We build packaging lines and need a four-axis delta picking robot, hung in its own stand, that moves light goods from a belt into trays. Pickers do this by hand now and can't keep pace. We would fit 60 a year. The stand sits on the flat machine bed of the line, and a 600 mm belt runs through it.

Grippers sometimes hit a tray edge. The robot must then come apart or yield without broken pieces, and run again within minutes. If power fails, nothing may drop. Our fitters must be able to change a motor on site. Drives and controls stand in our own cabinet, and vacuum at 0.6 bar arrives by an 8 mm hose.

The maker has mills, lathes, a router, sheet-metal, welding and grinding shops and printers. It buys castings, forgings, mouldings, extrusions, heat treatment and coatings.

| Need | Target or limit |
|---|---|
| Working diameter | 680 mm |
| Vertical stroke over all of it | at least 120 mm |
| Payload | 3 kg; 100 N down on the flange with inertia |
| Cycle with 1 kg, 25/305/25 mm and back | 0.40 s |
| Turning the product | 180° each way; 90° within a one-way move |
| Repeatability | 0.1 mm |
| Tool interface | ISO 9409-1-31.5-4-M5 |
| Supply | 220 V single phase, 1.36 kW |
| Surroundings | IP54, hall up to 35 °C |
| Robot without stand | at most 45 kg |
| Stand | at most 1050 x 1050 mm, 1350 mm high |
| Cost without cabinet | at most €9,000 |

The designer's answer:

**What the cycle asks of a shoulder**

One way takes 0.2 s, so 305 mm means a mean of 1.5 m/s and a peak near 3.05 m/s. With the arm level and the rod leaning inward by 390 mm over a drop of 520 mm, the elbow moves at 3.05 x 390/520 = 2.3 m/s. On a 280 mm arm that is about 470°/s. I estimate 33 N m r.m.s. and 63 N m at the peak per shoulder, still to be tested.

**Arm and rod lengths**

The shoulders sit 150 mm from the centre, the platform balls 40 mm. With 280 mm arms and 650 mm rods, the full 680 mm circle is reached from 550 to 690 mm under the shoulders. The hardest point, at the bottom of the rim opposite an arm, needs that arm 79.6° down; the range ends at 80°. A rod leans sideways by asin(340/650) = 31.5°. With 550 mm rods it would lean 38°, which loads rods and joints more.

**Shoulder drive: in line, without a belt**

A belt would let the motors sit inside the base, but it adds pulleys, tensioners and separate arm bearings. I bolt each arm straight onto the output flange of a bought planetary reducer, with the motor in line behind it.

A 400 W servo gives 1.27 N m at 3000 rpm. At 31:1 and 94% efficiency that is 37 N m rated, 111 N m peak and 581°/s. A 50:1 reducer would turn at only 360°/s; a 21:1 one leaves 25 N m rated, and I estimate that the motor would overheat.

The reducer bears 50 N m continuously and 90 N m in acceleration, so the controller plans no move above 80 N m. Six M5 screws hold the arm by friction: 6 x 8.4 kN x 0.15 x 15.75 mm = 119 N m. That is only 7% over the motor's peak, on an assumed friction coefficient, so it isn't shown that the joint holds. What the 5 mm dowel adds has to be worked out before release.

Each shoulder motor has a spring-closed 1.3 N m brake, about 40 N m at the arm. Platform, rods and a 3 kg load weigh about 53 N; on one level arm alone that would be 15 N m.

**Stopping an arm that overruns**

A dog on the arm's hub swings in a pocket of the drive housing, one degree beyond the software limits. It carries a polyurethane pad on each flank. Peak torque at 29 mm radius is 3.8 kN, or about 10 MPa on a pad. The stop sits behind the hub, sheltered but not sealed.

**Joints meant to let go in a crash**

Closed rod ends would pass a collision on to rods and reducers. I use open sockets on 14 mm balls, with springs drawing each rod pair together. A spring is stretched 9.5 mm at about 5.1 N/mm, so two press each socket on with about 100 N. The acetal seat ends 1 mm short of the ball's centre, so without friction a ball rides out at about 100 x 6.9/1 = 690 N along a square rod, and at an estimated 540 N at the greatest lean. Friction raises this steeply: a coefficient of 0.1 makes it 100 x 1.014/(0.144 − 0.1) = 2.3 kN for the square rod. Working load is an estimated 250 N, or 330 N with the fourth axis at its peak.

The rods are 16 x 14 carbon tubes of 38 g; aluminium would weigh 66 g. Aluminium sockets are bonded in, with 0.5 mm of glue at each shoulder, so the jig sets the length and not the saw cut.

**Turning the product**

A telescopic shaft from the base keeps the motor off the platform, but two universal joints and a sliding spline add play and wear. I put a 100 W servo and a 10:1 reducer on the platform. They weigh 0.8 kg, which the shoulders must accelerate; that is the price. The drive gives 3 N m rated and 1800°/s. A quarter turn in 0.2 s peaks near 900°/s.

The tool hub turns inside a still air ring, so the hose doesn't wind up. The 20 mm cup holds 314 mm² x 0.06 MPa = 19 N, by my estimate enough for about 70 g at full speed. Heavier goods need a gripper on the ISO flange.

**Castings where 60 a year allow them**

Base halves, drive housings and arms are A356, sand cast and heat treated. Die-casting tools wouldn't repay themselves at 60 to 180 pieces, and milling the arms or the hollow base from solid would turn most of the stock into chips. Sand casting asks for draft, rounded roots and 2 to 3 mm of stock on milled faces. The base is a shell with nominal 6 mm walls and ribs, which keeps the mass down.

The arm has a 5 mm web between flanges. Toward its drive it narrows to a waist, so that it can rise into a relief in the base, and widens again at its root against the side forces of the rods.

Only the motor covers are moulded, in ABS. Thermoforming controls one face and thins a 156 mm deep shell, while the cover needs exact feet at its screws. Most small pieces are turned or milled, the aluminium ones from 6061.

**Heat and splash**

A closed cover traps the motor's heat. The adapter between motor and reducer therefore has two wings, which press 14 x 50 mm pads onto ledges of the housing. Each pad passes heat at 1.4 mm/(6 W/mK x 700 mm²) = 0.33 K/W. I estimate 0.7 K/W from motor to hall; the motor's loss in the cycle, and so its temperature at 35 °C, is still to be worked out.

The base closes on a cord squeezed by a quarter, the covers on foam squeezed by a third. A hatch on top gives access to the inner plugs.

**A stand the belt can pass**

80 x 80 slotted profile needs saw cuts, a bolt hole in each beam and mostly bought brackets, where a welded frame would need machining after welding. Posts stand 780 mm apart. Two low rails run beside the belt and leave its ends open. They can't lie much lower, since their 78 mm brackets need the 80 mm between them and the bed. The posts are therefore 1250 mm long: with 1190 mm, only 80 mm of stroke would be free toward the low rails at full diameter, if the hose keeps its 25 mm over them.

Each post has a foot on its outer side, sawn from 50 x 50 x 6 mm aluminium angle. Two M8 screws hold it in the post's slots, and one M12 screw goes into a thread in the bed. A 78 mm bracket would stand out too far there, since only (1050 − 940)/2 = 55 mm is free. Robot and stand weigh about 113 kg, or 1108 N, and without feet would tip at 1108 x 0.47/1.25 = 417 N sideways at the top. I size the feet for 1000 N there: the two that are lifted bear (1250 − 521)/(2 x 0.9) = 405 N each, about 30 MPa beside the M12 hole.

Four diagonal beams carry the base on M12 bolts. Steel sleeves take the clamping force to each beam's lower skin, so the hollow profile isn't crushed.

**Leads and hose**

The fourth motor's leads hang from the middle of the base in a 595 mm loop, run along one forearm, and reach the motor in a free loop. Two unlike plugs on the rod let the flexing length be changed and can't be crossed. The hose follows a forearm of another arm.

**Building and servicing**

The stand is bolted first. Reducer, adapter and motor are joined on the bench and slid into their housing; the housings are screwed to the open bowl, the harness is laid, and the base is closed and hung. Arms, platform and rods follow, then springs, leads and hose. Arm dowels are pressed in on the bench, so no reducer bearing takes the force. Gauge pins set zero on all four axes. To change a shoulder motor, a fitter takes off the cover and reaches the collet through a plugged hole.

**Check against the brief**

- Working diameter: met, 680 mm, with only 0.4° of arm travel left at the lowest point of the rim.
- Stroke: met, 140 mm at full diameter, for grippers that reach at most 390 − 340 = 50 mm from their axis. Wider ones could hit the low rails; their stroke there has to be worked out with the gripper's size. Posts 60 mm shorter would leave 140 − 60 = 80 mm toward the two low rails. The longer ones may let the stand sway more, which the repeatability test must cover.
- Payload and 100 N: to be tested at the rim. The tool bearing is rated at 400 N axially, but at 15 N m in tilt, which limits how far under the flange the load's centre may lie.
- Cycle: to be tested. Speed has room; 33 of 37 N m r.m.s. leaves little.
- Turning: range met; a quarter turn with the real gripper is to be tested.
- Repeatability: to be tested. Three arcminutes of backlash are 0.24 mm at the elbow if the load reverses, so the result depends on the teeth staying on one flank at the pick. If they don't, reducers with well under 1 arcminute are needed, since 1 arcminute can already shift the platform sideways by 0.08 x 520/390 = 0.11 mm.
- Tool interface: met in its pattern, four M5 on 31.5 mm round a 20 mm recess; the H7 fits of recess and dowel hole aren't in the model yet and must be added. Screws may enter 7 mm at most, since the air ring lies right behind the flange.
- Supply: 220 V met. Shaft ratings sum to 1.30 kW and brakes take 22 W; that leaves 38 W for losses, too little with all four motors at their rating. The draw over the cycle has to be worked out and tested, and the drivers' power limited if it passes 1.36 kW.
- IP54 and 35 °C: to be tested.
- Robot mass: 42 kg estimated without leads and hose, to be weighed.
- Stand: met by the frame, 1040 x 940 mm over its feet and 1266 mm high over the bolt heads; missed with the hose loop, which hangs about 230 mm out at the front. The hose must come down inside the frame, in a loop still to be worked out.
- Belt: met, 780 mm between posts for a belt of 600 mm.
- Vacuum supply: the fitting takes the 8 mm hose; the air way behind it narrows to 2.5 mm, so the time to grip is to be tested.
- Crash: missed, since dry friction may keep a ball from letting go in a straight pull: 2.3 kN on a 280 mm arm is up to 644 N m, and the reducer bears 150 N m in an emergency stop. Grippers need a breakaway coupling at the flange, its release load to be worked out and tested; its weight comes off the 3 kg.
- Motor change on site: to be tested. A shoulder's brake comes off with its motor, so the arm must be propped first.
- Power failure: the brakes should hold the arms, to be tested. Missed for goods on the cup, which drop if the vacuum supply fails too; the robot has no reserve. A check valve and a reservoir must go into the vacuum line, with a control valve that stays open without current; the reservoir's volume has to be worked out from the leak at the cup, and the holding time is to be tested.
- Cost: not costed; all pieces must be priced against the €9,000 before release. Sand castings, sawn profile, bought reducers and the absence of a telescopic shaft serve it; feet, coupling and vacuum reserve add to it.

The model that follows doesn't have the coupling, the vacuum reserve, the tool flange's H7 fits and the hose's new run yet. Coupling, vacuum reserve and fits must be in it before we release it for building; the hose can be rerouted on the first robot.

design.py (build123d, millimetres) builds the pieces and their assembly, and ends with product, the parts list, where each made piece names the folder of its shop programs. Its other words: bodies: what moves as one, the first standing still; joins: how the copies of a body hold; joints: a tree, each at 0 in the pose drawn; loops: pins that close a linkage; couples: gears, screws, belts and cables; springs: their two ends; cables: drawn only; order: each copy with the way it comes from, and how far; show: about six seconds of the product at work; yearly: how many are made in a year; spec: the ratings, loads, sizes and flows of such a product; drives: what moves each axis; tools: tool points with their payload; tolerances: datums, sizes and fits that matter, by piece. Part 1 of 4:

FILE: design.py
"""Four-axis delta picking robot, 680 mm working diameter, 3 kg, hung in its stand."""

from functools import cache
from math import acos, asin, atan2, cos, degrees, hypot, radians, sin, sqrt, tan

from build123d import *


# ---------------------------------------------------------------- kinematics
AZIMUTHS = (-60, 60, 180)  # arms 1, 2 and 3
SHOULDER_R, SHOULDER_Z = 150, 900
ARM_L, ROD_L, ROD_SPACING, PLATFORM_R = 280, 650, 90, 40
DROP = sqrt(ROD_L**2 - (SHOULDER_R + ARM_L - PLATFORM_R) ** 2)
PLATFORM_Z = SHOULDER_Z - DROP
ARM_UP, ARM_DOWN, OVERRUN = 35, 80, 1  # degrees from level, and on to the stop pads
RATIO, TOOL_RATIO = 31, 10

# ---------------------------------------------------------------- standard sizes
PITCH = {3: 0.5, 4: 0.7, 5: 0.8, 6: 1, 8: 1.25, 12: 1.75}
TAP_DRILL = {3: 2.5, 4: 3.3, 5: 4.2, 6: 5, 8: 6.8, 12: 10.2}
CLEARANCE = {3: 3.4, 4: 4.5, 5: 5.5, 6: 6.6, 8: 9, 12: 13.5}
CAP_HEAD = {3: (5.5, 2.5), 4: (7, 3), 5: (8.5, 4), 6: (10, 5), 8: (13, 6), 12: (18, 10)}  # ISO 4762: head, key
DOWEL, DOWEL_L, DOWEL_HOLE_L, TIGHT, SLIP = 6, 20, 13, 0.02, 0.03  # reamed under for a press, over for a slip fit
LEAD_IN, DOWEL_SLOT = 0.5, 1
H8_UNDER = 0.01  # an h8 dowel lies so far under its size, and slides in the H7 hole of a reducer's flange
HUB_PLAY, TOOL_PLAY = 0.06, 0.04  # of the spigots of arm and tool hub in those flanges, so that spigot and dowel enter together
STOCK, DRAFT = 3, 2  # machining stock and draft of the castings

# ---------------------------------------------------------------- base halves (z = 0 on the seam)
SEAM_Z = SHOULDER_Z + 178
BASE_R, BASE_H, BASE_CONE, BASE_ROUND = 267, 77, 15, 33
FLAT_X, FLAT_Y, FLAT_ROUND = 237, 247, 6
BASE_WALL, RIM_W, RIM_DRAFT = 6, 17, 3
RIB_T, RIB_H, HUB_BOSS_D = 6, 22, 44
RIM_SCREW_R, RIM_SCREW_ANGLES = 259, (29, 40, 51)
RIM_SCREW_Y, RIM_SCREW_X = 240, (32, 94)
SCALLOP_W, SCALLOP_Z, SPOT_D, RIM_THREAD_L = 12.5, 16, 10, 11
SEAL_INSET, SEAL_CORD, GROOVE_W, GROOVE_DEPTH = 13, 2, 3.175, 1.5  # the cord is squeezed by a quarter
RIM_DOWELS = [(FLAT_X - 6.5, -80), (6.5 - FLAT_X, -60)]  # uneven, so that the halves close one way only
PAD_R, PAD_D, PAD_Z, PAD_ROOT = 208, 80, 92, 6
PAD_THREAD, PAD_BOSS_D = 20, 32
HATCH_D, LID_D, LID_T, HATCH_Z, HATCH_RING_H = 240, 280, 3.04, 79, 9  # the hatch through which the harness is plugged in
HATCH_SEAL, HATCH_BOLTS, HATCH_THREAD_L = 249, 266, 9
RELIEF_W, RELIEF_FOOT, RELIEF_SLOPE = 52, 207, 50
SEAT_Z, SEAT_T, NECK_SPOT = -79, 13, 16  # the faces that carry the drive housings
LEAD_THREAD, LEAD_SEAT_D = 20, 30  # the socket for the fourth axis, under the middle of the bowl
SOCKETS = {"power": (-20, 45, 25), "signal": (30, 25, 20), "tool": (-62, 54, 16)}  # y, z and fine thread of each connector
EARTH_AT, EARTH_Z, EARTH_SPOT, EARTH_THREAD_L = (110, 60), -55, 20, 11
BOND_AT, BOND_Z, BOND_BOSS_D = (160, 0), 79, 16  # the earth lead from the top to the stand

# ---------------------------------------------------------------- drive housing (z = 0 on its face, y up)
FACE_Z = -33  # from the middle plane of the arm
POD_R, POD_STRAIGHT, POD_L, POD_PARTING, POD_DRAFT, POD_ROUND = 77, 20, 123, 47, 1, 13
POD_WALL, END_WALL, BAND_W, BAND_L = 6.5, 8, 14, 15
NECK_L, NECK_LEAN, NECK_FLANGE = 57, 5, 17
NECK_BLEND, NECK_BLEND_W = 3.5, 127  # the neck's flat back flows into the barrel
NECK_TOP = SEAM_Z + SEAT_Z - SHOULDER_Z
NECK_SCREWS = [(x, z) for x in (-48, 48) for z in (-18, -40)]
NECK_DOWELS, CABLE_WAY, CABLE_WAY_Z = [(-30, -20), (26, -40)], 32, -30
RECESS_D = 80
RECESS_DEPTH, OPENING_D, PILOT_L = 3, 43, 14.5
BOSS_D, REDUCER_SEAT, REDUCER_SEAT_D, POD_THREAD_L = 100, 45, 88, 9.5
TOOLING_HOLE, TOOLING_HOLE_AT = 4, (-8, -70)
ZERO_HOLE_L, ZERO_BOSS_D = 8, 18  # a 6 mm gauge pin through the arm's first eye finds the shoulder's zero here
# A dog on the arm's hub swings in a pocket behind the recess, and meets its ends with a polyurethane pad on each flank.
# A pad bears 111 N m with 10 MPa, and takes the 10 J of an overrun at full speed and load in 7 degrees
STOP_R, STOP_W, STOP_H, STOP_T, STOP_EDGE, STOP_FLOOR, STOP_THREAD_L = 29, 16, 27, 12, 1.5, 3, 8
STOP_SPREAD, STOP_DEPTH, STOP_CORNER, DOG_ROOT = 42, 31, 5, 3.175  # the first is the angle from the dog's middle to a pad's
# Two ledges take the motor's heat from the wings of its adapter, each through a soft pad of 0.33 K/W
LEDGE_X, LEDGE_L, LEDGE_T, LEDGE_CUT = 46, 54, 8, 19.05
HEAT_PAD_W, HEAT_PAD_L, HEAT_PAD_T, HEAT_PAD_FITTED = 14, 50, 2, 1.4
KEY_PLUG, KEY_PLUG_Y, KEY_PLUG4_Y = 8, -94, -23.5  # on each of the four axes it shuts the hole through which a key reaches the collet

# ---------------------------------------------------------------- motor cover (z = 0 on its rim)
COVER_R, COVER_L, COVER_WALL, COVER_FLANGE = 75.5, 156, 3, 4
BEAD_R, BEAD_H = 77, 2.5
COVER_SIDE = [(COVER_R, 0, 0), (75, 14, 80), (65, 68, 150), (63, COVER_L, 46)]  # radius, height, rounding
COVER_SCREW_R, COVER_SCREW_Y, FLUTE_R, FLUTE_OUT, FLUTE_DRAFT = 70, 24, 15, 11.2, 0.6
COVER_SCREWS = [(i * COVER_SCREW_R, j * COVER_SCREW_Y) for i in (-1, 1) for j in (-1, 1)] + [(0, j * (COVER_SCREW_R + POD_STRAIGHT)) for j in (-1, 1)]
GASKET_T, GASKET_FITTED, FOOT_D = 2, 1.35, 7  # a foot at each screw stops the squeeze of the foam at a third

# ---------------------------------------------------------------- shoulder drive, all of it
# Size 64 planetary reducer with flange output (z = 0 on the seating face of its flange)
RED_PILOT, RED_NOSE, RED_FLANGE_D, RED_FLANGE_T, RED_BOLTS = 64, 13, 86, 4, 79
RED_BODY_D, RED_L, RED_OUT_D, RED_OUT_Z, RED_OUT_BOLTS, RED_OUT_PILOT = 70, 49, 40, 19, 31.5, 20
OUT_DOWEL, OUT_DOWEL_ANGLE = 5, 30
# 400 W servo: 60 frame, 50 pilot, four holes on 70, shaft 14 x 30 (z = 0 on its flange)
MOTOR_W, MOTOR_PILOT, MOTOR_BOLTS, MOTOR_FLANGE_T, MOTOR_SHAFT, MOTOR_SHAFT_L = 60, 50, 70, 8, 14, 30
MOTOR_L, BRAKE_L, ENCODER_L = 88, 37, 25
ADAPTER_W, ADAPTER_L, ADAPTER_CORNER, ADAPTER_BORE, ADAPTER_BOLTS = 62, 28, 5, 29, 39.5
ADAPTER_SPIGOT, ADAPTER_SPIGOT_D, ADAPTER_RECESS, ADAPTER_GRIP, MOTOR_THREAD_L = 3, 49.98, 4, 12, 11
WING_W, WING_T, WING_HOLE = 120, 12, 9
KEY_HOLE, KEY_HOLE_L, KEY_HOLE_Z, COLLET_SCREW_X, COLLET4_SCREW_X = 6, 25, 14, 9.5, 6
MOTOR_Z = -REDUCER_SEAT - RED_L - ADAPTER_L  # from the housing's face
LEDGE_Z = MOTOR_Z + WING_T + HEAT_PAD_FITTED

# ---------------------------------------------------------------- upper arm (x along it, y up, z = 0 in its middle)
HUB_D, HUB_OUT, HUB_IN, HUB_BORE, HUB_FLOOR = 75, 6, -35, 46, -27
HUB_FACE = FACE_Z - REDUCER_SEAT + RED_OUT_Z
HUB_BOSS, HUB_PILOT, HUB_SPIGOT_L, HUB_DOWEL_HOLE_L = RED_OUT_D, RED_OUT_PILOT - HUB_PLAY, 4, 8
HUB_DOWEL_D, HUB_DOWEL_L, HUB_DOWEL_PROUD = OUT_DOWEL - H8_UNDER, 12, 5  # pressed into the arm
HUB_END = HUB_FACE - HUB_SPIGOT_L
CAP_D, CAP_T, CAP_ROUND = 74, 3, 2
CAP_SEAT, CAP_SPIGOT, CAP_SEAT_L, CAP_HOLLOW = 52, 51.8, 6, 46
CAP_GROOVE, CAP_RING_Z, PRY_D, PRY_GAP = 49.6, -3, 70, 0.8  # an O-ring holds the cap, and a blade goes under its rim
CORD, CORD_GROOVE = 1.5, 2  # section of the cap's O-ring, and the width of its groove
TIP_R, TIP_W, ARM_TAPER = 8, 54, 4
# The leaning rods push the tip sideways by 100 N, to and fro; the rated cycles swing the stress by 25 MPa where the pocket starts, and by 33 at most.
# On the housing's side the arm widens from a waist, which enters the bowl's relief, to its root
ROOT_IN, WAIST_X, WAIST_IN, WAIST_ROUND = 30, 140, 21, 400
ARM_BLEND, HUB_STEP = 25, 30  # back and belly flow into the hub; the cap's face is milled across up to the step
ARM_BACK, ARM_BELLY = [(20, 25), (185, 40)], [(20, -23), (195, -3)]  # the straight parts
ARM_FLANGE, ARM_WEB, POCKET_FROM, POCKET_TO = 4, 5, 42, 258
ARM_EYES, EYE_D, EYE_HOLE, EYE_RIB = [(52, 4, 7), (80, 6, 8), (208, 20, 12)], 13, 5.5, 4  # x, y, height

# ---------------------------------------------------------------- forearms
BALL_D, BALL_NECK, STUD_HEX, STUD_HEX_L, STUD_THREAD_L = 14, 7, 13, 6, 14
STUD_RELIEF, STUD_RELIEF_L, STUD_HOLE_L = 6.2, 2.5, 17
BALL_Z, BALL_TOP = (ROD_SPACING - TIP_W) / 2, 6.7
SOCKET_R, SOCKET_NECK, SOCKET_CONE, SOCKET_L, SOCKET_MOUTH, SOCKET_COVE, SOCKET_COVE_Z = 10.5, 13, 24, 64, 0, 6.35, 10
SOCKET_BLEND = 10  # the cup's rim carries the rod's pull, and flows into the neck
TUBE_D, TUBE_BORE, GLUE_GAP, SPIGOT_L = 16, 14, 0.1, 25
GLUE_LINE = 0.5  # epoxy fills this room at each shoulder, so that the jig alone sets the rod's length
TUBE_L = ROD_L - 2 * (SOCKET_L + GLUE_LINE)
LINER_D, LINER_PLAY, LINER_HOLE, LINER_BACK = 16.5, 0.04, 6, -7  # a hook goes through the hole to draw a worn liner
LINER_SEAT = -1  # the seat ends so far short of the ball's centre
BARB_R, BARB_FROM, BARB_CREST, BARB_TO, BARB_PLAY = 8.35, -3.3, -2.3, -1.8, 0.1  # ramped on both sides
SLIT_W, SLIT_END = 1.191, -5.5  # four slits let the barb give
PIVOT_Z, PIVOT_FLATS, PIVOT_FLAT_L, PIVOT_RUNOUT = 42, 14, 10, 3.175
BUSH_D, BUSH_COLLAR, BUSH_NECK, BUSH_L, BUSH_BORE = 9, 1, 5.97, 3.6, 4.2
HOOK_T, HOOK_L, HOOK_R, HOOK_TIP_R, HOOK_PIVOT, HOOK_EYE = 1.21, 20, 6, 3, 7, 2.5
BEARING_BORE, BEARING_L, BEARING_FLANGE, BEARING_FLANGE_T, BEARING_PLAY = 6.02, 2.4, 11, 0.5, 0.1  # flanged plain bearing 6 x 7
HOOK_Z = PIVOT_FLATS / 2 + BUSH_L - BEARING_PLAY - BEARING_FLANGE_T - HOOK_T / 2
SPRING_D, SPRING_WIRE, SPRING_COILS, SPRING_FREE = 10, 1.5, 16, 39.5  # 50 N as fitted, 87 while a rod is lifted off
HOOK_REACH = HOOK_L + (HOOK_EYE - SPRING_WIRE) / 2  # to the middle of the wire, where it bears in the eye
SPRING_L = ROD_SPACING - 2 * HOOK_REACH

# ---------------------------------------------------------------- platform and fourth axis (z = 0 through the balls)
PLATFORM_T, PLATFORM_DISC, PLATFORM_ROUND, PLATFORM_FILLET = 14, 70, 6, 6
TOOL_TURN = -30  # the side on which the hose leaves; the leads leave a quarter turn on, between the rods of arm 2
RED4_PILOT, RED4_NOSE, RED4_FLANGE_D, RED4_FLANGE_T, RED4_BOLTS, RED4_D, RED4_L = 40, 8, 68, 4, 60, 52, 31
RED4_OUT_D, RED4_OUT_BOLTS, RED4_OUT_TURN, RED4_OUT_PILOT, RED4_OUT_DOWEL = 24, 16, 22.5, 8, 3  # its output flange
PLATFORM_THREAD_L = 7.5
# 100 W servo: 40 frame, 30 pilot, two holes on 46, shaft 8 x 25
MOTOR4_W, MOTOR4_PILOT, MOTOR4_BOLTS, MOTOR4_FLANGE_T, MOTOR4_SHAFT, MOTOR4_L, ENCODER4_L = 40, 30, 46, 5, 8, 45, 21
# Tool flange ISO 9409-1-31.5-4-M5 (z = 0 on its face)
TOOL_Z, FLANGE_D, FLANGE_L, FLANGE_BOLTS, FLANGE_RECESS, FLANGE_RECESS_L = -34, 40, 7, 31.5, 20, 4.5
TOOL_L = -TOOL_Z - PLATFORM_T / 2
TOOL_SPIGOT, TOOL_SPIGOT_L, TOOL_SCREW_Z, TOOL_SCREW_SEAT, TOOL_DOWEL_HOLE_L = RED4_OUT_PILOT - TOOL_PLAY, 2.5, 7.5, 6, 5
TOOL_DOWEL_D, TOOL_DOWEL_L, TOOL_DOWEL_PROUD = RED4_OUT_DOWEL - H8_UNDER, 8, 3.5  # pressed into the hub's soft end
# The hub turns in a still air ring, so that the hose doesn't wind up
RING_D, RING_FOOT, RING_TOP, RING_FLAT, AIR_Z = 52, 7.5, TOOL_L, 25, 13.5
RING_BOLTS, RING_FLUTE, RING_GRIP = 46, 6.35, 7.5
RING_BORE, RING_SPIGOT, RING_SPIGOT_L, RING_THREAD_L, PORT_THREAD_L = 28, RED4_PILOT - 0.02, 4, 6, 5.5
JOURNAL_D, JOURNAL_TOP, HUB_END_D = 25, 24, 23
SEAL_D, SEAL_W, AIR_LAND, AIR_WAY, AIR_GROOVE_D, CUP_THREAD_L, CUP_DRILL_L = 32, 4, 3, 2.5, 24, 6.5, 10  # two lip seals 25 x 32 x 4
TOOL_ZERO, TOOL_ZERO_R, TOOL_ZERO_L = 3 + SLIP, 19.5, 6  # a 3 mm gauge pin through a notch in the flange finds the fourth axis' zero

# ---------------------------------------------------------------- leads and hose
HOSE_D, POWER_LEAD_D, SIGNAL_LEAD_D, EARTH_D = 8, 6.5, 5, 3
TIE_W, TIE_T, HOSE_TIES, HOSE_OUT, HOSE_SIDE = 3.6, 1, (180, 357), (TUBE_D + HOSE_D) / 2, 255  # ties are placed along the rod from its elbow
# The fourth motor's two leads lie side by side in a hank on a rod: down through their plugs, up again, and down to the motor.
LEAD_RUNS, LEAD_SPREAD = (270, 155, 75), 16  # where these three runs lie round the rod, from the side of the pair's other rod
LEAD_TIE, LOOP_TIE, HANK_TIE = 295, 350, 495
FOLD_R = 26  # the two folds lie still, at 4 diameters of the power lead
FOLD_SIDE, FOLD_REACH = (188, 115), (50, 54)  # each lies on this side of the rod, the lower one clear of the motor, with its centre so far beyond its tie
# The loop to the motor hangs free from the middle tie, behind the rod. It is 335 long, and bends to 9 diameters at the rim of the workspace and 11 in its middle
PLUG_W, PLUG_L, PLUG_EDGE, PLUG_AT, PLUG_SPREAD = 12, 30, 1, 447, 42

# ---------------------------------------------------------------- stand: 80 x 80 profile, slot 8
PROFILE, SLOT_PITCH, SLOT_W, SLOT_LIP, SLOT_INSIDE, SLOT_DEPTH, PROFILE_WALL = 80, 40, 8.2, 4.5, 20, 12.2, 2.4
STAND_H, RAIL_L, LOW_RAIL_Z = SEAM_Z + PAD_Z + PROFILE, 780, 120
POST_XY, TOP_RAIL_Z = (RAIL_L + PROFILE) / 2, STAND_H - PROFILE / 2
BEAM_BUTT, BEAM_MITRE = PAD_R - PROFILE / 2, RAIL_L / sqrt(2) - PAD_R  # from the bolt to each end
GUSSET_L, GUSSET_T, GUSSET_TIP, GUSSET_HOLE, WASHER_T = 78, 6, 13, 45, 3
SKIN, SLEEVE_D, SLEEVE_WALL, SLEEVE_HOLE, SLEEVE_PROUD = 3, 17.462, 2.1, 18, 0.5  # a sleeve takes each bolt's clamp to the beam's lower skin
BRACKET_L, BRACKET_HOLE, BRACKET_NOSE = 85, 66, 34
MITRE_Y = PAD_R * sqrt(2) - RAIL_L / 2  # where a beam's middle meets its rail
PLATE_T, PLATE_EDGE, PLATE_REACH = 4.76, 14, 40  # two of the mitres are joined from above
FOOT_L, FOOT_HOLE = 50, 30  # legs of the posts' feet, as thick as a gusset; 55 is free beside the stand


def polar(r, angle):
    return r * cos(radians(angle)), r * sin(radians(angle))


def circle_of(d, count, start=0):
    return [polar(d / 2, start + k * 360 / count) for k in range(count)]


def slope(angle):
    return tan(radians(angle))


RIM_SCREWS = [(i * x, j * y) for j in (-1, 1) for i in (-1, 1) for x, y in [*(polar(RIM_SCREW_R, a) for a in RIM_SCREW_ANGLES), *((x, RIM_SCREW_Y) for x in RIM_SCREW_X)]]
PADS = circle_of(2 * PAD_R, 4, 45)
HATCH_SCREWS = circle_of(HATCH_BOLTS, 8, 22.5)
STOP_PADS = [Plane((*polar(STOP_R, 180 + side * STOP_SPREAD), HUB_END + STOP_H / 2), x_dir=(0, 0, 1),
        z_dir=(*polar(side, 270 + side * STOP_SPREAD), 0)).offset(-STOP_T / 2) for side in (-1, 1)]
HEAT_PADS = [(side * (LEDGE_X + HEAT_PAD_W / 2), 0) for side in (-1, 1)]
ZERO_AT = ARM_EYES[0][:2]
REDUCER_SCREWS = circle_of(RED_BOLTS, 8, 22.5)
HUB_SCREWS = circle_of(RED_OUT_BOLTS, 6)
HUB_DOWEL = polar(RED_OUT_BOLTS / 2, OUT_DOWEL_ANGLE)
ADAPTER_SCREWS = circle_of(ADAPTER_BOLTS, 4)
WING_HOLES = [(x, y) for x, y in REDUCER_SCREWS if abs(y) < ADAPTER_W / 2]
MOTOR_SCREWS = circle_of(MOTOR_BOLTS, 4, 45)
RED4_SCREWS = circle_of(RED4_BOLTS, 6)
PLATFORM_SCREWS = circle_of(RED4_BOLTS, 6, TOOL_TURN - AZIMUTHS[0])
RING_SCREWS = circle_of(RING_BOLTS, 4, 45)
RING_THREADS = circle_of(RING_BOLTS, 4, 45 + TOOL_TURN - AZIMUTHS[0])
MOTOR4_SCREWS = circle_of(MOTOR4_BOLTS, 2, 45)
FLANGE_SCREWS = circle_of(FLANGE_BOLTS, 4, 45)
FLANGE_DOWEL = polar(FLANGE_BOLTS / 2, 180)
PLATE_SCREWS = [(x, PLATE_REACH + side * SLOT_PITCH / sqrt(2)) for x in (-PLATE_REACH, SLOT_PITCH / 2) for side in (-1, 1)]
TOOL_SCREWS = circle_of(RED4_OUT_BOLTS, 4, RED4_OUT_TURN)
TOOL_DOWEL, AIR_TURN = polar(RED4_OUT_BOLTS / 2, RED4_OUT_TURN + 135), RED4_OUT_TURN - 45
UP = (Align.CENTER, Align.CENTER, Align.MIN)
DOWN = (Align.CENTER, Align.CENTER, Align.MAX)


def on_seat(points):
    """Where points of a housing's neck (x, z) lie in the bowl, for all three arms."""
    return [tuple(Vector(SHOULDER_R + x, -FACE_Z - z).rotate(Axis.Z, a))[:2] for a in AZIMUTHS for x, z in points]


def dowel_slots():
    """The second dowel hole of each housing is a slot that points at the first."""
    ends = on_seat(NECK_DOWELS)
    return [Plane((*b, SEAT_Z), x_dir=Vector(*b) - Vector(*a), z_dir=(0, 0, 1)) for a, b in zip(ends[::2], ends[1::2])]


def connector_face(y, z):
    return Plane((FLAT_X - z * slope(DRAFT), y, z), x_dir=(0, 1, 0), z_dir=(1, 0, slope(DRAFT)))


# ================================================================ shared features
def upward(face):
    return face if face.normal_at().Z > 0 else -face


def outline(corners, plane=Plane.XY):
    """A closed sketch through corners (u, v), or (u, v, radius) where the corner is rounded."""
    with BuildSketch() as sketch:
        with BuildLine():
            Polyline([c[:2] for c in corners], close=True)
        make_face()
        for c in corners:
            if len(c) > 2 and c[2]:
                fillet(sketch.vertices().sort_by_distance((*c[:2], 0))[0], c[2])
    return plane * upward(sketch.face())


def turned(corners):
    """The solid of revolution about z of a half section (r, z)."""
    with BuildPart() as body:
        revolve(outline(corners, Plane.XZ), Axis.Z)
    return body.part


def drilled(d, depth):
    """A blind hole along -z with its drill point."""
    return turned([(0, 0), (d / 2, 0), (d / 2, -depth), (0, -depth - d / 2 / slope(59))])


def tap_drill_depth(d, depth):
    return depth + 3 * PITCH[d]


def tapped(d, depth):
    """A blind thread along -z, with the tap drill three pitches deeper."""
    r, deep = TAP_DRILL[d] / 2, tap_drill_depth(d, depth)
    return turned([(0, 0), (d / 2, 0), (d / 2, -depth), (r, -depth), (r, -deep), (0, -deep - r / slope(59))])


def bored(d, depth, lead_in=LEAD_IN):
    """A flat-bottomed seat along -z with a lead-in."""
    mouth = [(d / 2 + lead_in, 0), (d / 2, -lead_in)] if lead_in else [(d / 2, 0)]
    return turned([(0, 0), *mouth, (d / 2, -depth), (0, -depth)])


def sink(cutter, places, plane=Plane.XY):
    """Subtracts a hole at each place on a plane."""
    add([plane * Pos(*p) * cutter for p in places], mode=Mode.SUBTRACT)


def ring(bore, d, z0, z1):
    with BuildPart() as part:
        add(turned([(bore / 2, z0), (d / 2, z0), (d / 2, z1), (bore / 2, z1)]))
    return part.part


def level(z):
    return Plane.XY.offset(z)


def from_below(cutter):
    return cutter.solid().mirror(Plane.XY)


def wedge(start, end, inset):
    """What lies between two rays from the axis, its flanks set in by so much."""
    middle = (start + end) / 2
    x, y = polar(inset / sin(radians(middle - start)), middle)
    return outline([(x, y), *((x + u, y + v) for u, v in (polar(BOSS_D, a) for a in (start, middle, end)))])


def boss(d, height, root=3):
    """A drafted cast boss along z with a rounded root, sunk 1 into its wall."""
    r = d / 2 + height * slope(DRAFT)
    return turned([(0, -1), (r + root + 1, -1), (r + root + 1, 0), (r, 0, root), (d / 2, height), (0, height)])


# ================================================================ base
def dish_skin():
    """The outside of a base half, its stock below the seam."""
    with BuildPart() as skin:
        add(turned([(0, -STOCK), (BASE_R + STOCK * slope(BASE_CONE), -STOCK), (BASE_R - BASE_H * slope(BASE_CONE), BASE_H, BASE_ROUND), (0, BASE_H)]))
        with BuildSketch(level(-2 * STOCK)):
            Rectangle(2 * (FLAT_X + 2 * STOCK * slope(DRAFT)), 2 * (FLAT_Y + 2 * STOCK * slope(DRAFT)))
        extrude(amount=2 * BASE_H, taper=DRAFT, mode=Mode.INTERSECT)
        flats = [f for f in skin.faces().filter_by(GeomType.PLANE) if abs(f.normal_at().Z) < 0.5]
        fillet([e for f in flats for e in f.edges() if e.geom_type != GeomType.LINE], FLAT_ROUND)
    return skin.part


def dish_room(rib_angles):
    """The inside of a base half, less its ribs and centre boss."""
    floor, lean = BASE_H - BASE_WALL, slope(RIM_DRAFT)
    with BuildPart() as room:
        add(turned([(0, -2 * STOCK), (BASE_R - RIM_W + 2 * STOCK * lean, -2 * STOCK), (BASE_R - RIM_W - floor * lean, floor, BASE_ROUND - BASE_WALL), (0, floor)]))
        for angle, flat in ((0, FLAT_X), (90, FLAT_Y), (180, FLAT_X), (270, FLAT_Y)):
            inside = flat - RIM_W
            wall = [(inside + 3 * STOCK * lean, -3 * STOCK), (inside - (floor + 1) * lean, floor + 1, 22), (inside - 40, floor + 1), (inside - 40, BASE_H),
                    (BASE_R, BASE_H), (BASE_R, -3 * STOCK)]
            extrude(outline(wall, Plane.XZ.rotated((0, 0, angle))), BASE_R, both=True, mode=Mode.SUBTRACT)
        root = RIB_T / 2 + RIB_H * slope(DRAFT)
        side = [(RIB_T / 2, floor - RIB_H, 2), (root, floor + 0.5, 4), (root + 5, floor + 0.5), (root + 5, BASE_H)]
        for angle in rib_angles:
            extrude(outline(side + [(-c[0], *c[1:]) for c in side[::-1]], Plane.YZ.rotated((0, 0, angle))), BASE_R, mode=Mode.SUBTRACT)
        add(Pos(0, 0, floor + 0.5) * from_below(boss(HUB_BOSS_D, RIB_H + 3)), mode=Mode.SUBTRACT)
    return room.part


def scallop_ways():
    """Each rim screw with the direction in which its scallop opens."""
    return [Plane((x, y, 0), x_dir=(0, y, 0) if abs(y) == RIM_SCREW_Y else (x, y, 0), z_dir=(0, 0, 1)) for x, y in RIM_SCREWS]


def scallop():
    with BuildPart() as flute:
        with BuildSketch(level(SCALLOP_Z + 2)):
            with Locations((15, 0)):
                SlotCenterToCenter(30, SCALLOP_W)
        extrude(amount=BASE_H, taper=-1.5)
    return flute.part


HATCH_SEAT = HATCH_Z + 2  # as cast


@cache
def top_room():
    """The inside of the top with its bosses and its hatch."""
    room, floor = dish_room(range(45, 360, 90)), BASE_H - BASE_WALL + 0.5
    with BuildPart() as inside:
        add(room)
        sink(from_below(boss(PAD_BOSS_D, RIB_H + 3)), PADS, level(floor))
        sink(from_below(boss(LID_D, HATCH_RING_H + 0.5)), [(0, 0)], level(floor))
        sink(from_below(boss(BOND_BOSS_D, HATCH_RING_H + 3.5)), [BOND_AT], level(floor))
        add(turned([(0, 0), (HATCH_D / 2 - HATCH_SEAT * slope(DRAFT), 0), (HATCH_D / 2, HATCH_SEAT), (0, HATCH_SEAT)]))
    return inside.part


@cache
def top_casting():
    room, flute = top_room(), scallop()
    pad = turned([(0, BASE_H - 30), (PAD_D / 2 + 1, BASE_H - 30), (PAD_D / 2 - 0.5, PAD_Z + STOCK), (0, PAD_Z + STOCK)])
    with BuildPart() as casting:
        add(dish_skin())
        add([Pos(*p) * pad for p in PADS])
        fillet([e for e in casting.edges(Select.NEW) if e.bounding_box().max.Z < BASE_H + 1], PAD_ROOT)
        add(Pos(0, 0, BASE_H - 0.2) * boss(LID_D, HATCH_SEAT - BASE_H + 0.2, 2))
        add(Pos(*BOND_AT, BASE_H - 0.2) * boss(BOND_BOSS_D, BOND_Z + 2.2 - BASE_H, 2))
        add(room, mode=Mode.SUBTRACT)
        add([way * flute for way in scallop_ways()], mode=Mode.SUBTRACT)
    return casting.part


def make_base_top():
    raw = top_casting()
    with BuildPart() as top:
        add(raw)
        split(bisect_by=level(0))
        split(bisect_by=level(PAD_Z), keep=Keep.BOTTOM)
        sink(bored(LID_D + 4, 2, 0), [(0, 0)], level(HATCH_Z + 2))
        sink(ring(HATCH_SEAL - GROOVE_W, HATCH_SEAL + GROOVE_W, -GROOVE_DEPTH, 0), [(0, 0)], level(HATCH_Z))
        sink(tapped(5, HATCH_THREAD_L), HATCH_SCREWS, level(HATCH_Z))
        sink(bored(EARTH_SPOT, 3, 0), [BOND_AT], level(BOND_Z + 3))  # bare seat of the earth lug
        sink(tapped(6, EARTH_THREAD_L), [BOND_AT], level(BOND_Z))
        sink(bored(SPOT_D, 2, 0), RIM_SCREWS, level(SCALLOP_Z + 2))
        sink(bored(CLEARANCE[5], SCALLOP_Z, 0), RIM_SCREWS, level(SCALLOP_Z))
        sink(tapped(12, PAD_THREAD), PADS, level(PAD_Z))
        sink(from_below(drilled(DOWEL + SLIP, DOWEL_HOLE_L)), RIM_DOWELS[:1])
        with BuildSketch():  # a slot for the second dowel
            with Locations(RIM_DOWELS[1]):
                SlotCenterToCenter(DOWEL_SLOT, DOWEL + SLIP)
        extrude(amount=DOWEL_HOLE_L, mode=Mode.SUBTRACT)
        for y, z, thread in SOCKETS.values():
            sink(bored(thread, RIM_W + 11, 0), [(0, 0)], connector_face(y, z).offset(1))
    return top.part


def make_hatch_lid():
    with BuildPart() as lid:
        with BuildSketch():
            Circle(LID_D / 2)
            with Locations(*HATCH_SCREWS):
                Circle(CLEARANCE[5] / 2, mode=Mode.SUBTRACT)
        extrude(amount=LID_T)
    return lid.part


def seal_line(inset):
    """The outline of the rim, set in by so much."""
    with BuildSketch() as line:
        Circle(BASE_R - inset)
        Rectangle(2 * (FLAT_X - inset), 2 * (FLAT_Y - inset), mode=Mode.INTERSECT)
        fillet(line.vertices(), 40 - inset)
    return line.face()


def seal_band(width):
    return Face(seal_line(SEAL_INSET - width / 2).outer_wire(), [seal_line(SEAL_INSET + width / 2).outer_wire()])


def relief(grow=0):
    """The wedge that an arm rises into, or grown by a wall."""
    ramp = Plane((RELIEF_FOOT, 0, -BASE_H), x_dir=(0, 1, 0), z_dir=(sin(radians(RELIEF_SLOPE)), 0, -cos(radians(RELIEF_SLOPE))))
    with BuildPart() as wedge:
        with BuildSketch(ramp.offset(-grow)):
            Rectangle(RELIEF_W - 2 + 2 * grow, 240)
        extrude(amount=60, taper=-5)
        fillet(wedge.faces().sort_by(SortBy.AREA).filter_by(ramp)[0].edges().sort_by(SortBy.LENGTH)[-2:], 5 + grow)
    return wedge.part


@cache
def bowl_casting():
    room, skin, hollow, bump = from_below(dish_room(range(0, 360, 60))), from_below(dish_skin()), relief(), relief(BASE_WALL + 1)
    neck_w = 2 * (POD_R / cos(radians(NECK_LEAN)) - (NECK_TOP - POD_STRAIGHT) * slope(NECK_LEAN))
    seats = [Rot(0, 0, a) * Pos(SHOULDER_R, NECK_L / 2 - FACE_Z) for a in AZIMUTHS]
    with BuildPart() as inside:
        add(room)
        add([Rot(0, 0, a) * bump for a in AZIMUTHS], mode=Mode.SUBTRACT)
        with BuildSketch(level(SEAT_Z + SEAT_T + 2)):
            with Locations(*seats):
                RectangleRounded(neck_w - 16, NECK_L - 10, 10)
        extrude(amount=-SEAT_T / 2 - 1, taper=-35, mode=Mode.SUBTRACT)
        add(Pos(*EARTH_AT, BASE_WALL - BASE_H - 0.5) * boss(16, EARTH_Z + BASE_H - BASE_WALL + 2.5), mode=Mode.SUBTRACT)
        add(Pos(0, 0, BASE_WALL - BASE_H) * turned([(0, 3), (11, 3, 3), (13, 40), (0, 40)]))
    with BuildPart() as casting:
        add(skin)
        with BuildSketch(level(SEAT_Z - 2)):
            with Locations(*seats):
                RectangleRounded(neck_w, NECK_L, POD_ROUND)
        extrude(amount=16, taper=-DRAFT)
        add(turned([(0, SEAT_Z - 2), (LEAD_SEAT_D / 2, SEAT_Z - 2), (LEAD_SEAT_D / 2 + 2, 1 - BASE_H), (0, 1 - BASE_H)]))
        add([Rot(0, 0, a) * hollow for a in AZIMUTHS], mode=Mode.SUBTRACT)
        add(inside.part, mode=Mode.SUBTRACT)
    return casting.part


def make_base_bowl():
    raw, groove = bowl_casting(), seal_band(GROOVE_W)
    with BuildPart() as bowl:
        add(raw)
        split(bisect_by=level(0), keep=Keep.BOTTOM)
        split(bisect_by=level(SEAT_Z))
        extrude(groove, GROOVE_DEPTH, dir=(0, 0, -1), mode=Mode.SUBTRACT)
        sink(tapped(5, RIM_THREAD_L), RIM_SCREWS)
        sink(drilled(DOWEL - TIGHT, DOWEL_HOLE_L), RIM_DOWELS)
        inside = level(SEAT_Z + 2 * SEAT_T)
        sink(bored(NECK_SPOT, SEAT_T, 0), on_seat(NECK_SCREWS), inside)
        sink(bored(CLEARANCE[8], 2 * SEAT_T, 0), on_seat(NECK_SCREWS), inside)
        sink(from_below(bored(DOWEL + SLIP, 2 * SEAT_T)), on_seat(NECK_DOWELS[:1]), level(SEAT_Z))
        with BuildSketch(*dowel_slots()):
            SlotCenterToCenter(DOWEL_SLOT, DOWEL + SLIP)
        extrude(amount=2 * SEAT_T, mode=Mode.SUBTRACT)
        with BuildSketch(*dowel_slots()):
            SlotCenterToCenter(DOWEL_SLOT, DOWEL + SLIP + 2 * LEAD_IN)
        extrude(amount=2 * LEAD_IN, taper=45, mode=Mode.SUBTRACT)
        sink(bored(CABLE_WAY, 2 * SEAT_T, 0), on_seat([(0, CABLE_WAY_Z)]), inside)
        sink(bored(LEAD_THREAD, SEAT_T + 2, 0), [(0, 0)], level(SEAT_Z + SEAT_T + 2))
        sink(bored(EARTH_SPOT, 3, 0), [EARTH_AT], level(EARTH_Z + 3))  # bare seat of the earth lug
        sink(tapped(6, EARTH_THREAD_L), [EARTH_AT], level(EARTH_Z))
    return bowl.part


def make_base_gasket():
    """Bought round cord, spliced to a ring; it lies as its groove runs."""
    path = seal_line(SEAL_INSET).outer_wire()
    with BuildPart() as gasket:
        with BuildSketch(Plane(path @ 0, z_dir=path % 0)):
            Circle(SEAL_CORD / 2)
        sweep(path=path)
    return gasket.part


# ================================================================ drive housing and cover
def stadium(r, z):
    with BuildSketch(level(z)) as sketch:
        SlotCenterToCenter(2 * POD_STRAIGHT, 2 * r, rotation=90)
    return sketch.sketch


def neck_outline(r, top, z):
    """The housing's section with its neck, whose sides lean in from the round."""
    x, y = polar(r, NECK_LEAN)
    y += POD_STRAIGHT
    with BuildSketch(level(z)) as sketch:
        with BuildLine():
            Line((-r, POD_STRAIGHT), (-r, -POD_STRAIGHT))
            ThreePointArc((-r, -POD_STRAIGHT), (0, -POD_STRAIGHT - r), (r, -POD_STRAIGHT))
            Line((r, -POD_STRAIGHT), (r, POD_STRAIGHT))
            RadiusArc((r, POD_STRAIGHT), (x, y), -r)
            Polyline((x, y), (x - (top - y) * slope(NECK_LEAN), top), ((top - y) * slope(NECK_LEAN) - x, top), (-x, y))
            RadiusArc((-x, y), (-r, POD_STRAIGHT), -r)
        make_face()
    return sketch.sketch


def neck_blend():
    """The cove between neck and barrel, sunk 0.1 into both; it runs out toward the neck's rounded edges."""
    r, z, x = POD_R - (NECK_L - POD_PARTING) * slope(POD_DRAFT) - 0.1, 0.1 - NECK_L, NECK_BLEND_W / 2
    end = z - NECK_BLEND - 1
    cove = turned([(r - 1, z + 1), (r + NECK_BLEND + 1, z + 1), (r + NECK_BLEND + 1, z), (r, z, NECK_BLEND), (r, end), (r - 1, end)])
    run_out = outline([(-x, z), (x, z), (x - 3 * NECK_BLEND, end), (3 * NECK_BLEND - x, end)], Plane.XZ)
    with BuildPart() as blend:
        add(Pos(0, POD_STRAIGHT) * cove)
        extrude(run_out, NECK_TOP + STOCK, dir=(0, 1, 0), mode=Mode.INTERSECT)
    return blend.part


@cache
def housing_skin():
    widest, barrel, blend = neck_outline(POD_R, NECK_TOP + STOCK, -POD_PARTING), stadium(POD_R, -POD_PARTING), neck_blend()
    with BuildPart() as back:
        extrude(widest, POD_PARTING - NECK_L, taper=8)
        fillet(back.faces().sort_by(Axis.Z)[0].edges().sort_by(Axis.Y)[:-1], 9)
    with BuildPart() as skin:
        extrude(widest, POD_PARTING, taper=POD_DRAFT)
        fillet(skin.faces().sort_by(Axis.Z)[-1].edges().sort_by(Axis.Y)[:-1], POD_ROUND)
        extrude(barrel, POD_PARTING - POD_L - STOCK, taper=POD_DRAFT)
        add([back.part, blend])
    return skin.part


def stop_pocket(d, leave=0):
    """The room that the dog and its pads swing in."""
    solid = wedge(180 + STOP_SPREAD + ARM_UP + OVERRUN, 540 - STOP_SPREAD - ARM_DOWN - OVERRUN, STOP_T / 2 - leave)
    with BuildSketch() as pocket:
        Circle(d / 2 - leave)
        add(solid, mode=Mode.SUBTRACT)
        if leave < STOP_CORNER:
            fillet([v for v in pocket.vertices() if hypot(v.X, v.Y) > d / 4 and abs(v.Y) > 1], STOP_CORNER - leave / 2)
        Circle(OPENING_D / 2 - leave)
    return upward(pocket.face())


@cache
def housing_room():
    """The core: the room for the drive, the neck's hollow, the cored bore and the stop pocket."""
    r, neck_end, seat = POD_R - POD_WALL - 1, NECK_L - POD_WALL, REDUCER_SEAT + 2
    neck, barrel, mouth = neck_outline(r, NECK_TOP - NECK_FLANGE, -END_WALL), stadium(r, -neck_end), stadium(POD_R - BAND_W, -neck_end)
    ledge = [(LEDGE_X, LEDGE_Z - 2), (LEDGE_X, LEDGE_Z + LEDGE_T, 3), (POD_R, LEDGE_Z + 2 * LEDGE_T), (POD_R, LEDGE_Z - 2)]
    pocket, through = stop_pocket(RECESS_D, STOCK), stop_pocket(RED_PILOT, STOCK)
    with BuildPart() as room:
        extrude(barrel, neck_end + BAND_L - POD_L)
        chamfer(room.faces().sort_by(Axis.Z)[0].edges(), POD_WALL)
        extrude(mouth, neck_end - POD_L - STOCK)
        with BuildPart():
            front = extrude(neck, END_WALL - neck_end)
            fillet(front.faces().sort_by(Axis.Z)[-1].edges().sort_by(Axis.Y)[:-1], 5)
        add(Pos(0, 0, 0.5 - END_WALL) * from_below(boss(BOSS_D, seat - END_WALL + 0.5, 4)), mode=Mode.SUBTRACT)
        add(Pos(*ZERO_AT, 0.3 - END_WALL) * from_below(boss(ZERO_BOSS_D, ZERO_HOLE_L)), mode=Mode.SUBTRACT)
        for turn in (0, 180):
            extrude(outline(ledge, Plane.XZ.rotated((0, 0, turn))), LEDGE_L / 2, both=True, mode=Mode.SUBTRACT)
        step = PILOT_L - REDUCER_SEAT - 2
        extrude(pocket, 2 - STOP_DEPTH)
        extrude(through, step)
        add(turned([(0, 0), (OPENING_D / 2 - STOCK, 0), (OPENING_D / 2 - STOCK, step), (RED_PILOT / 2 - STOCK, step), (RED_PILOT / 2 - STOCK, -seat - 1), (0, -seat - 1)]))
    return room.part


NECK_FACE = Plane((0, NECK_TOP, 0), x_dir=(1, 0, 0), z_dir=(0, 1, 0))
KEY_FACE = Plane((COLLET_SCREW_X, -POD_R - POD_STRAIGHT, MOTOR_Z + KEY_HOLE_Z), z_dir=(0, -1, 0))
LEDGE_CUTS = [side * (LEDGE_X + HEAT_PAD_W + 1.5 - LEDGE_CUT / 2) for side in (-1, 1)]


def make_drive_housing():
    skin, room, pocket = housing_skin(), housing_room(), stop_pocket(RECESS_D)
    with BuildPart() as housing:
        add(skin)
        add(room, mode=Mode.SUBTRACT)
        split(bisect_by=NECK_FACE, keep=Keep.BOTTOM)
        split(bisect_by=level(-POD_L))
        sink(bored(RECESS_D, RECESS_DEPTH), [(0, 0)])
        extrude(pocket, -STOP_DEPTH, mode=Mode.SUBTRACT)
        sink(from_below(bored(RED_PILOT, PILOT_L)), [(0, 0)], level(-REDUCER_SEAT))  # size 64 reducer, H7
        sink(bored(REDUCER_SEAT_D, 3, 0), [(0, 0)], level(-REDUCER_SEAT))
        sink(from_below(tapped(4, POD_THREAD_L)), REDUCER_SCREWS, level(-REDUCER_SEAT))
        sink(from_below(tapped(4, POD_THREAD_L)), COVER_SCREWS, level(-POD_L))
        with BuildSketch(level(LEDGE_Z)):
            with Locations(*[(x, 0) for x in LEDGE_CUTS]):
                SlotCenterToCenter(LEDGE_L, LEDGE_CUT, rotation=90)
        extrude(amount=-STOCK, mode=Mode.SUBTRACT)
        sink(bored(KEY_PLUG, BAND_W + 6, 0), [(0, 0)], KEY_FACE)
        sink(drilled(TOOLING_HOLE, TOOLING_HOLE), [TOOLING_HOLE_AT])
        sink(drilled(DOWEL + SLIP, ZERO_HOLE_L), [ZERO_AT])
        sink(bored(8, NECK_FLANGE + 1, 0), [(x, -z) for x, z in NECK_SCREWS], NECK_FACE)
        sink(bored(DOWEL - TIGHT, NECK_FLANGE + 1, 0), [(x, -z) for x, z in NECK_DOWELS], NECK_FACE)
        sink(bored(CABLE_WAY, NECK_FLANGE + 1, 0), [(0, -CABLE_WAY_Z)], NECK_FACE)
    return housing.part


def capsule(wall):
    """The cover's outside, or with a wall the room in it."""
    side = [(r - wall, z - wall if z == COVER_L else z, round_ and round_ + (wall if z == COVER_SIDE[2][1] else -wall)) for r, z, round_ in COVER_SIDE]
    half = outline([(0, 0), *side, (0, COVER_L - wall)], Plane.XZ.offset(-POD_STRAIGHT))
    with BuildPart() as body:
        revolve(half, Axis((0, POD_STRAIGHT, 0), (0, 0, 1)), 180)
        extrude([half, half.mirror(Plane.YZ)], POD_STRAIGHT, dir=(0, -1, 0))
        mirror(about=Plane.XZ)
    return body.part


FLUTES = [(x + FLUTE_OUT * x / COVER_SCREW_R, y) if x else (0, y + FLUTE_OUT * y / abs(y)) for x, y in COVER_SCREWS]


def flute(r, floor):
    """The hollow that a cover screw sits in, or the wall behind it; drafted for the mould."""
    end = 0.7 * COVER_L
    return turned([(0, floor), (r + (floor - COVER_FLANGE) * slope(FLUTE_DRAFT), floor), (r + (end - COVER_FLANGE) * slope(FLUTE_DRAFT), end), (0, end)])

def cover_form(wall):
    """The cover's outside with its flutes, or with a wall the room in it."""
    body, bead = capsule(wall), stadium(BEAD_R, 0)
    with BuildPart() as form:
        if not wall:
            extrude(bead, BEAD_H, taper=DRAFT)
            fillet(form.faces().sort_by(Axis.Z)[-1].edges(), 1)
        add(body)
        sink(flute(FLUTE_R + wall, -1 if wall else COVER_FLANGE), FLUTES)
    return form.part


def make_motor_cover():
    skin, room = cover_form(0), cover_form(COVER_WALL)
    with BuildPart() as cover:
        add(skin)
        add(room, mode=Mode.SUBTRACT)
        with Locations(*COVER_SCREWS):
            Cylinder(FOOT_D / 2, GASKET_FITTED, align=DOWN)
        sink(bored(CLEARANCE[4], COVER_FLANGE + GASKET_FITTED, 0), COVER_SCREWS, level(COVER_FLANGE))
    return cover.part


def make_cover_gasket():
    with BuildPart() as gasket:
        with BuildSketch():
            SlotCenterToCenter(2 * POD_STRAIGHT, 2 * COVER_R, rotation=90)
            SlotCenterToCenter(2 * POD_STRAIGHT, 2 * (POD_R - BAND_W), rotation=90, mode=Mode.SUBTRACT)
            with Locations(*COVER_SCREWS):
                Circle(FOOT_D / 2 + 0.2, mode=Mode.SUBTRACT)
        extrude(amount=GASKET_T)
    return gasket.part


def make_motor_adapter():
    """Between reducer and motor; z = 0 on the motor's flange."""
    with BuildPart() as adapter:
        with BuildSketch():
            RectangleRounded(WING_W, ADAPTER_W, ADAPTER_CORNER)
        extrude(amount=WING_T)
        Box(ADAPTER_W, ADAPTER_W, ADAPTER_L, align=UP)
        sink(bored(WING_HOLE, WING_T, 0), WING_HOLES, level(WING_T))  # for the key of the reducer's screws
        r, top = ADAPTER_SPIGOT_D / 2, ADAPTER_L + ADAPTER_SPIGOT
        add(turned([(0, ADAPTER_L), (r, ADAPTER_L), (r, top - LEAD_IN), (r - LEAD_IN, top), (0, top)]))
        sink(from_below(bored(MOTOR_PILOT + SLIP, ADAPTER_RECESS)), [(0, 0)])  # 60 frame servo
        sink(bored(ADAPTER_BORE, top, 0), [(0, 0)], level(top))
        sink(bored(CLEARANCE[4], top, 0), ADAPTER_SCREWS, level(top))
        sink(bored(8, top - ADAPTER_GRIP, 0), ADAPTER_SCREWS, level(top - ADAPTER_GRIP))
        sink(from_below(tapped(5, MOTOR_THREAD_L)), MOTOR_SCREWS)
        sink(drilled(KEY_HOLE, KEY_HOLE_L), [(COLLET_SCREW_X, KEY_HOLE_Z)], Plane.XZ.offset(ADAPTER_W / 2))  # for the key of the collet
    return adapter.part


# ================================================================ upper arm
def arm_side():
    """The arm's side view: a straight back that bows down to the tip, over a slightly hollow belly."""
    with BuildSketch() as sketch:
        with BuildLine():
            back, belly, nose = Line(*ARM_BACK), Line(*ARM_BELLY), CenterArc((ARM_L, 0), TIP_R, 45, -150)
            TangentArc(back @ 1, nose @ 0, tangent=back % 1)
            TangentArc(belly @ 1, nose @ 1, tangent=belly % 1)
            Line(back @ 0, belly @ 0)
        make_face()
    return upward(sketch.face())


def blended(side):
    """The side view with the hub, just inside its barrel, and the blends between them."""
    r = HUB_D / 2 - 0.3
    with BuildSketch() as sketch:
        add(side)
        Circle(r)
        fillet([v for v in sketch.vertices() if abs(hypot(v.X, v.Y) - r) < 0.01 and abs(v.Y) > r / 2], ARM_BLEND)
    return upward(sketch.face())


def arm_plan():
    """The arm from above (x, z)."""
    end, out = ARM_L + 2 * TIP_R, lambda x: TIP_W / 2 - (ARM_L - x) * slope(ARM_TAPER)
    return [(0, -ROOT_IN), (WAIST_X, -WAIST_IN, WAIST_ROUND), (end, -TIP_W / 2 - 0.5), (end, out(end)), (0, out(0))]


def dog_wedge(leave=0):
    return wedge(180 - STOP_SPREAD, 180 + STOP_SPREAD, STOP_T / 2 - leave)


def hub_back(reach, leave=0):
    """The boss and the stop dog as they are milled, out to a radius."""
    dog = dog_wedge(leave)
    with BuildSketch() as back:
        add(dog)
        Circle(reach + leave, mode=Mode.INTERSECT)
        Circle(HUB_BOSS / 2 + leave)
        if not leave:
            fillet([v for v in back.vertices() if v.X < 0 and hypot(v.X, v.Y) < HUB_BOSS / 2 + 1], DOG_ROOT)
    return upward(back.face())


@cache
def arm_casting():
    side, reach = arm_side(), TIP_W / 2 + STOCK + 1
    body, plan = blended(side), outline(arm_plan(), Plane.XZ)
    with BuildSketch(level(ARM_WEB / 2)) as pocket:
        add(side)
        offset(amount=-ARM_FLANGE - 1.2)
        with Locations(((POCKET_FROM + POCKET_TO) / 2, 0)):
            Rectangle(POCKET_TO - POCKET_FROM, HUB_D * 2, mode=Mode.INTERSECT)
        fillet(pocket.vertices().group_by(Axis.X)[0] + pocket.vertices().group_by(Axis.X)[-1], 4)
    with BuildPart() as hollow:
        extrude(upward(pocket.sketch.face()), reach - ARM_WEB / 2, taper=-1.5)
        fillet(hollow.faces().sort_by(Axis.Z)[0].edges(), 2.5)
        for x, y, height in ARM_EYES:
            add(Pos(x, y) * turned([(0, 0), (EYE_D / 2 + 1, 0), (EYE_D / 2, height, 1), (0, height)]), mode=Mode.SUBTRACT)
            rib = [(x - EYE_RIB / 2 - 1, 0), (x + EYE_RIB / 2 + 1, 0), (x + EYE_RIB / 2, height - 1.5, 1), (x - EYE_RIB / 2, height - 1.5, 1)]
            extrude(outline(rib, Plane.XZ), HUB_D, both=True, mode=Mode.SUBTRACT)
    r, r_in, r_out = HUB_D / 2, HUB_D / 2 + HUB_IN * slope(1), HUB_D / 2 - (HUB_OUT + 2) * slope(DRAFT)
    hub = [(0, HUB_FLOOR + 2), (HUB_BORE / 2, HUB_FLOOR + 2, 2), (HUB_BORE / 2 + 1.5, HUB_OUT + 2), (r_out, HUB_OUT + 2), (r, 0), (r_in, HUB_IN - 2),
            (HUB_BOSS / 2 + 3.5, HUB_IN - 2), (HUB_BOSS / 2 + 2, HUB_END - 2), (0, HUB_END - 2)]
    flanks = dog_wedge(STOCK)
    with BuildSketch(level(HUB_IN - 2)) as dog:
        add(flanks)
        Circle(r_in, mode=Mode.INTERSECT)
    with BuildPart() as casting:
        extrude(body, reach, taper=1.5)
        mirror(about=Plane.XY)
        extrude(plan, HUB_D, both=True, mode=Mode.INTERSECT)
        add(Pos(ARM_L, 0) * turned([(0, -TIP_W / 2 - 2), (TIP_R - 1.3, -TIP_W / 2 - 2), (TIP_R - 0.3, 0), (TIP_R - 1.3, TIP_W / 2 + 2), (0, TIP_W / 2 + 2)]))
        add([hollow.part, from_below(hollow.part)], mode=Mode.SUBTRACT)
        Cylinder(r - 5, 2 * reach, mode=Mode.SUBTRACT)
        add(turned(hub))
        extrude(upward(dog.sketch.face()), HUB_END - HUB_IN, taper=1.2)
    return casting.part


def make_upper_arm():
    raw, pilot, back = arm_casting(), HUB_PILOT / 2, hub_back(RECESS_D / 2)
    with BuildPart() as arm:
        add(raw)
        split(bisect_by=level(HUB_END))
        with BuildSketch(level(HUB_IN)):
            Circle(HUB_D)
            add(back, mode=Mode.SUBTRACT)
        extrude(amount=HUB_END - HUB_IN, mode=Mode.SUBTRACT)
        # the hub's end, with its spigot for the output of the size 64 reducer
        add(turned([(pilot - LEAD_IN, HUB_END), (pilot, HUB_END + LEAD_IN), (pilot, HUB_FACE), (OPENING_D / 2, HUB_FACE), (OPENING_D / 2, HUB_END)]), mode=Mode.SUBTRACT)
        for face in STOP_PADS:
            sink(tapped(3, STOP_THREAD_L), [(0, 0)], face)
        sink(bored(HUB_D + 2, 2 * STOCK, 0), [(0, 0)], level(HUB_OUT + 2 * STOCK))
        with Locations((0, 0, HUB_OUT)):
            Box(2 * HUB_STEP, HUB_D + 2, 2 * STOCK, align=UP, mode=Mode.SUBTRACT)
        sink(bored(CAP_SEAT, CAP_SEAT_L + 1), [(0, 0)], level(HUB_OUT))
        sink(bored(SPOT_D, 4, 0), HUB_SCREWS, level(HUB_FLOOR + 4))
        sink(bored(CLEARANCE[5], HUB_FLOOR - HUB_FACE, 0), HUB_SCREWS, level(HUB_FLOOR))
        sink(from_below(drilled(HUB_DOWEL_D - TIGHT, HUB_DOWEL_HOLE_L)), [HUB_DOWEL], level(HUB_FACE))
        sink(bored(DOWEL + SLIP, TIP_W, 0), [ZERO_AT], level(TIP_W / 2))
        sink(bored(EYE_HOLE, TIP_W, 0), [eye[:2] for eye in ARM_EYES[1:]], level(TIP_W / 2))
        for z in (TIP_W / 2 + STOCK, -TIP_W / 2):
            sink(bored(19.05, STOCK, 0), [(ARM_L, 0)], level(z))
        sink(bored(TAP_DRILL[8], TIP_W, 0), [(ARM_L, 0)], level(TIP_W / 2))
        for z in (TIP_W / 2, STUD_HOLE_L - TIP_W / 2):
            sink(bored(8, STUD_HOLE_L, 0), [(ARM_L, 0)], level(z))
    return arm.part


def make_hub_cap():
    with BuildPart() as cap:
        add(turned([(0, CAP_T), (CAP_D / 2, CAP_T, CAP_ROUND), (CAP_D / 2, PRY_GAP), (PRY_D / 2, PRY_GAP), (PRY_D / 2, 0), (CAP_SPIGOT / 2, 0),
                (CAP_SPIGOT / 2, 1 - CAP_SEAT_L), (CAP_SPIGOT / 2 - LEAD_IN, -CAP_SEAT_L), (0, -CAP_SEAT_L)]))
        sink(from_below(bored(CAP_HOLLOW, CAP_SEAT_L, 0)), [(0, 0)], level(-CAP_SEAT_L))
        sink(ring(CAP_GROOVE, CAP_D, -CORD_GROOVE / 2, CORD_GROOVE / 2), [(0, 0)], level(CAP_RING_Z))
    return cap.part


# ================================================================ forearm
def make_ball_stud():
    """Origin on its seating face; screwed in with thread lock."""
    section = Plane.XZ * ball_section()
    with BuildPart() as stud:
        add(turned([(0, -STUD_THREAD_L), (3, -STUD_THREAD_L), (4, 1 - STUD_THREAD_L), (4, -STUD_RELIEF_L), (STUD_RELIEF / 2, -STUD_RELIEF_L), (STUD_RELIEF / 2, 0),
                (0, 0)]))
        with BuildSketch():
            RegularPolygon(STUD_HEX / 2, 6, major_radius=False)
        extrude(amount=STUD_HEX_L)
        revolve(section, Axis.Z)
    return stud.part


def ball_neck():
    """Where the neck's fillet of radius 1 lies: its centre, and its end on the ball."""
    r, x = BALL_D / 2, BALL_NECK / 2 + 1
    z = BALL_Z - sqrt((r + 1) ** 2 - x**2)
    return (x, z), (x * r / (r + 1), BALL_Z + (z - BALL_Z) * r / (r + 1))


def ball_section():
    """Half section of the stud's neck and ball."""
    r, neck, ((x, z), meet) = BALL_D / 2, BALL_NECK / 2, ball_neck()
    crown = (sqrt(r**2 - BALL_TOP**2), BALL_Z + BALL_TOP)
    with BuildSketch() as sketch:
        with BuildLine():
            Polyline(crown, (0, BALL_Z + BALL_TOP), (0, STUD_HEX_L), (x, STUD_HEX_L))
            RadiusArc((x, STUD_HEX_L), (neck, STUD_HEX_L + 1), 1)
            Line((neck, STUD_HEX_L + 1), (neck, z))
            RadiusArc((neck, z), meet, 1)
            ThreePointArc(meet, (r, BALL_Z), crown)
        make_face()
    return sketch.face()


def socket_section():
    """Half section of the socket: head, neck, shank and the spigot for the tube."""
    neck, spigot, end = SOCKET_NECK / 2, TUBE_BORE / 2 - GLUE_GAP, SOCKET_L + SPIGOT_L
    meet = (neck, sqrt(SOCKET_R**2 - neck**2))
    with BuildSketch() as sketch:
        with BuildLine():
            ThreePointArc((0, -SOCKET_R), (SOCKET_R, 0), meet)
            Polyline(meet, (TUBE_D / 2, SOCKET_CONE), (TUBE_D / 2, SOCKET_L), (spigot, SOCKET_L), (spigot, end - 1), (spigot - 1, end), (0, end), (0, -SOCKET_R))
        make_face()
        fillet(sketch.vertices().sort_by_distance((*meet, 0))[0], SOCKET_BLEND)
    return sketch.face()


def on_sphere(d, z):
    return sqrt(d**2 / 4 - z**2), z
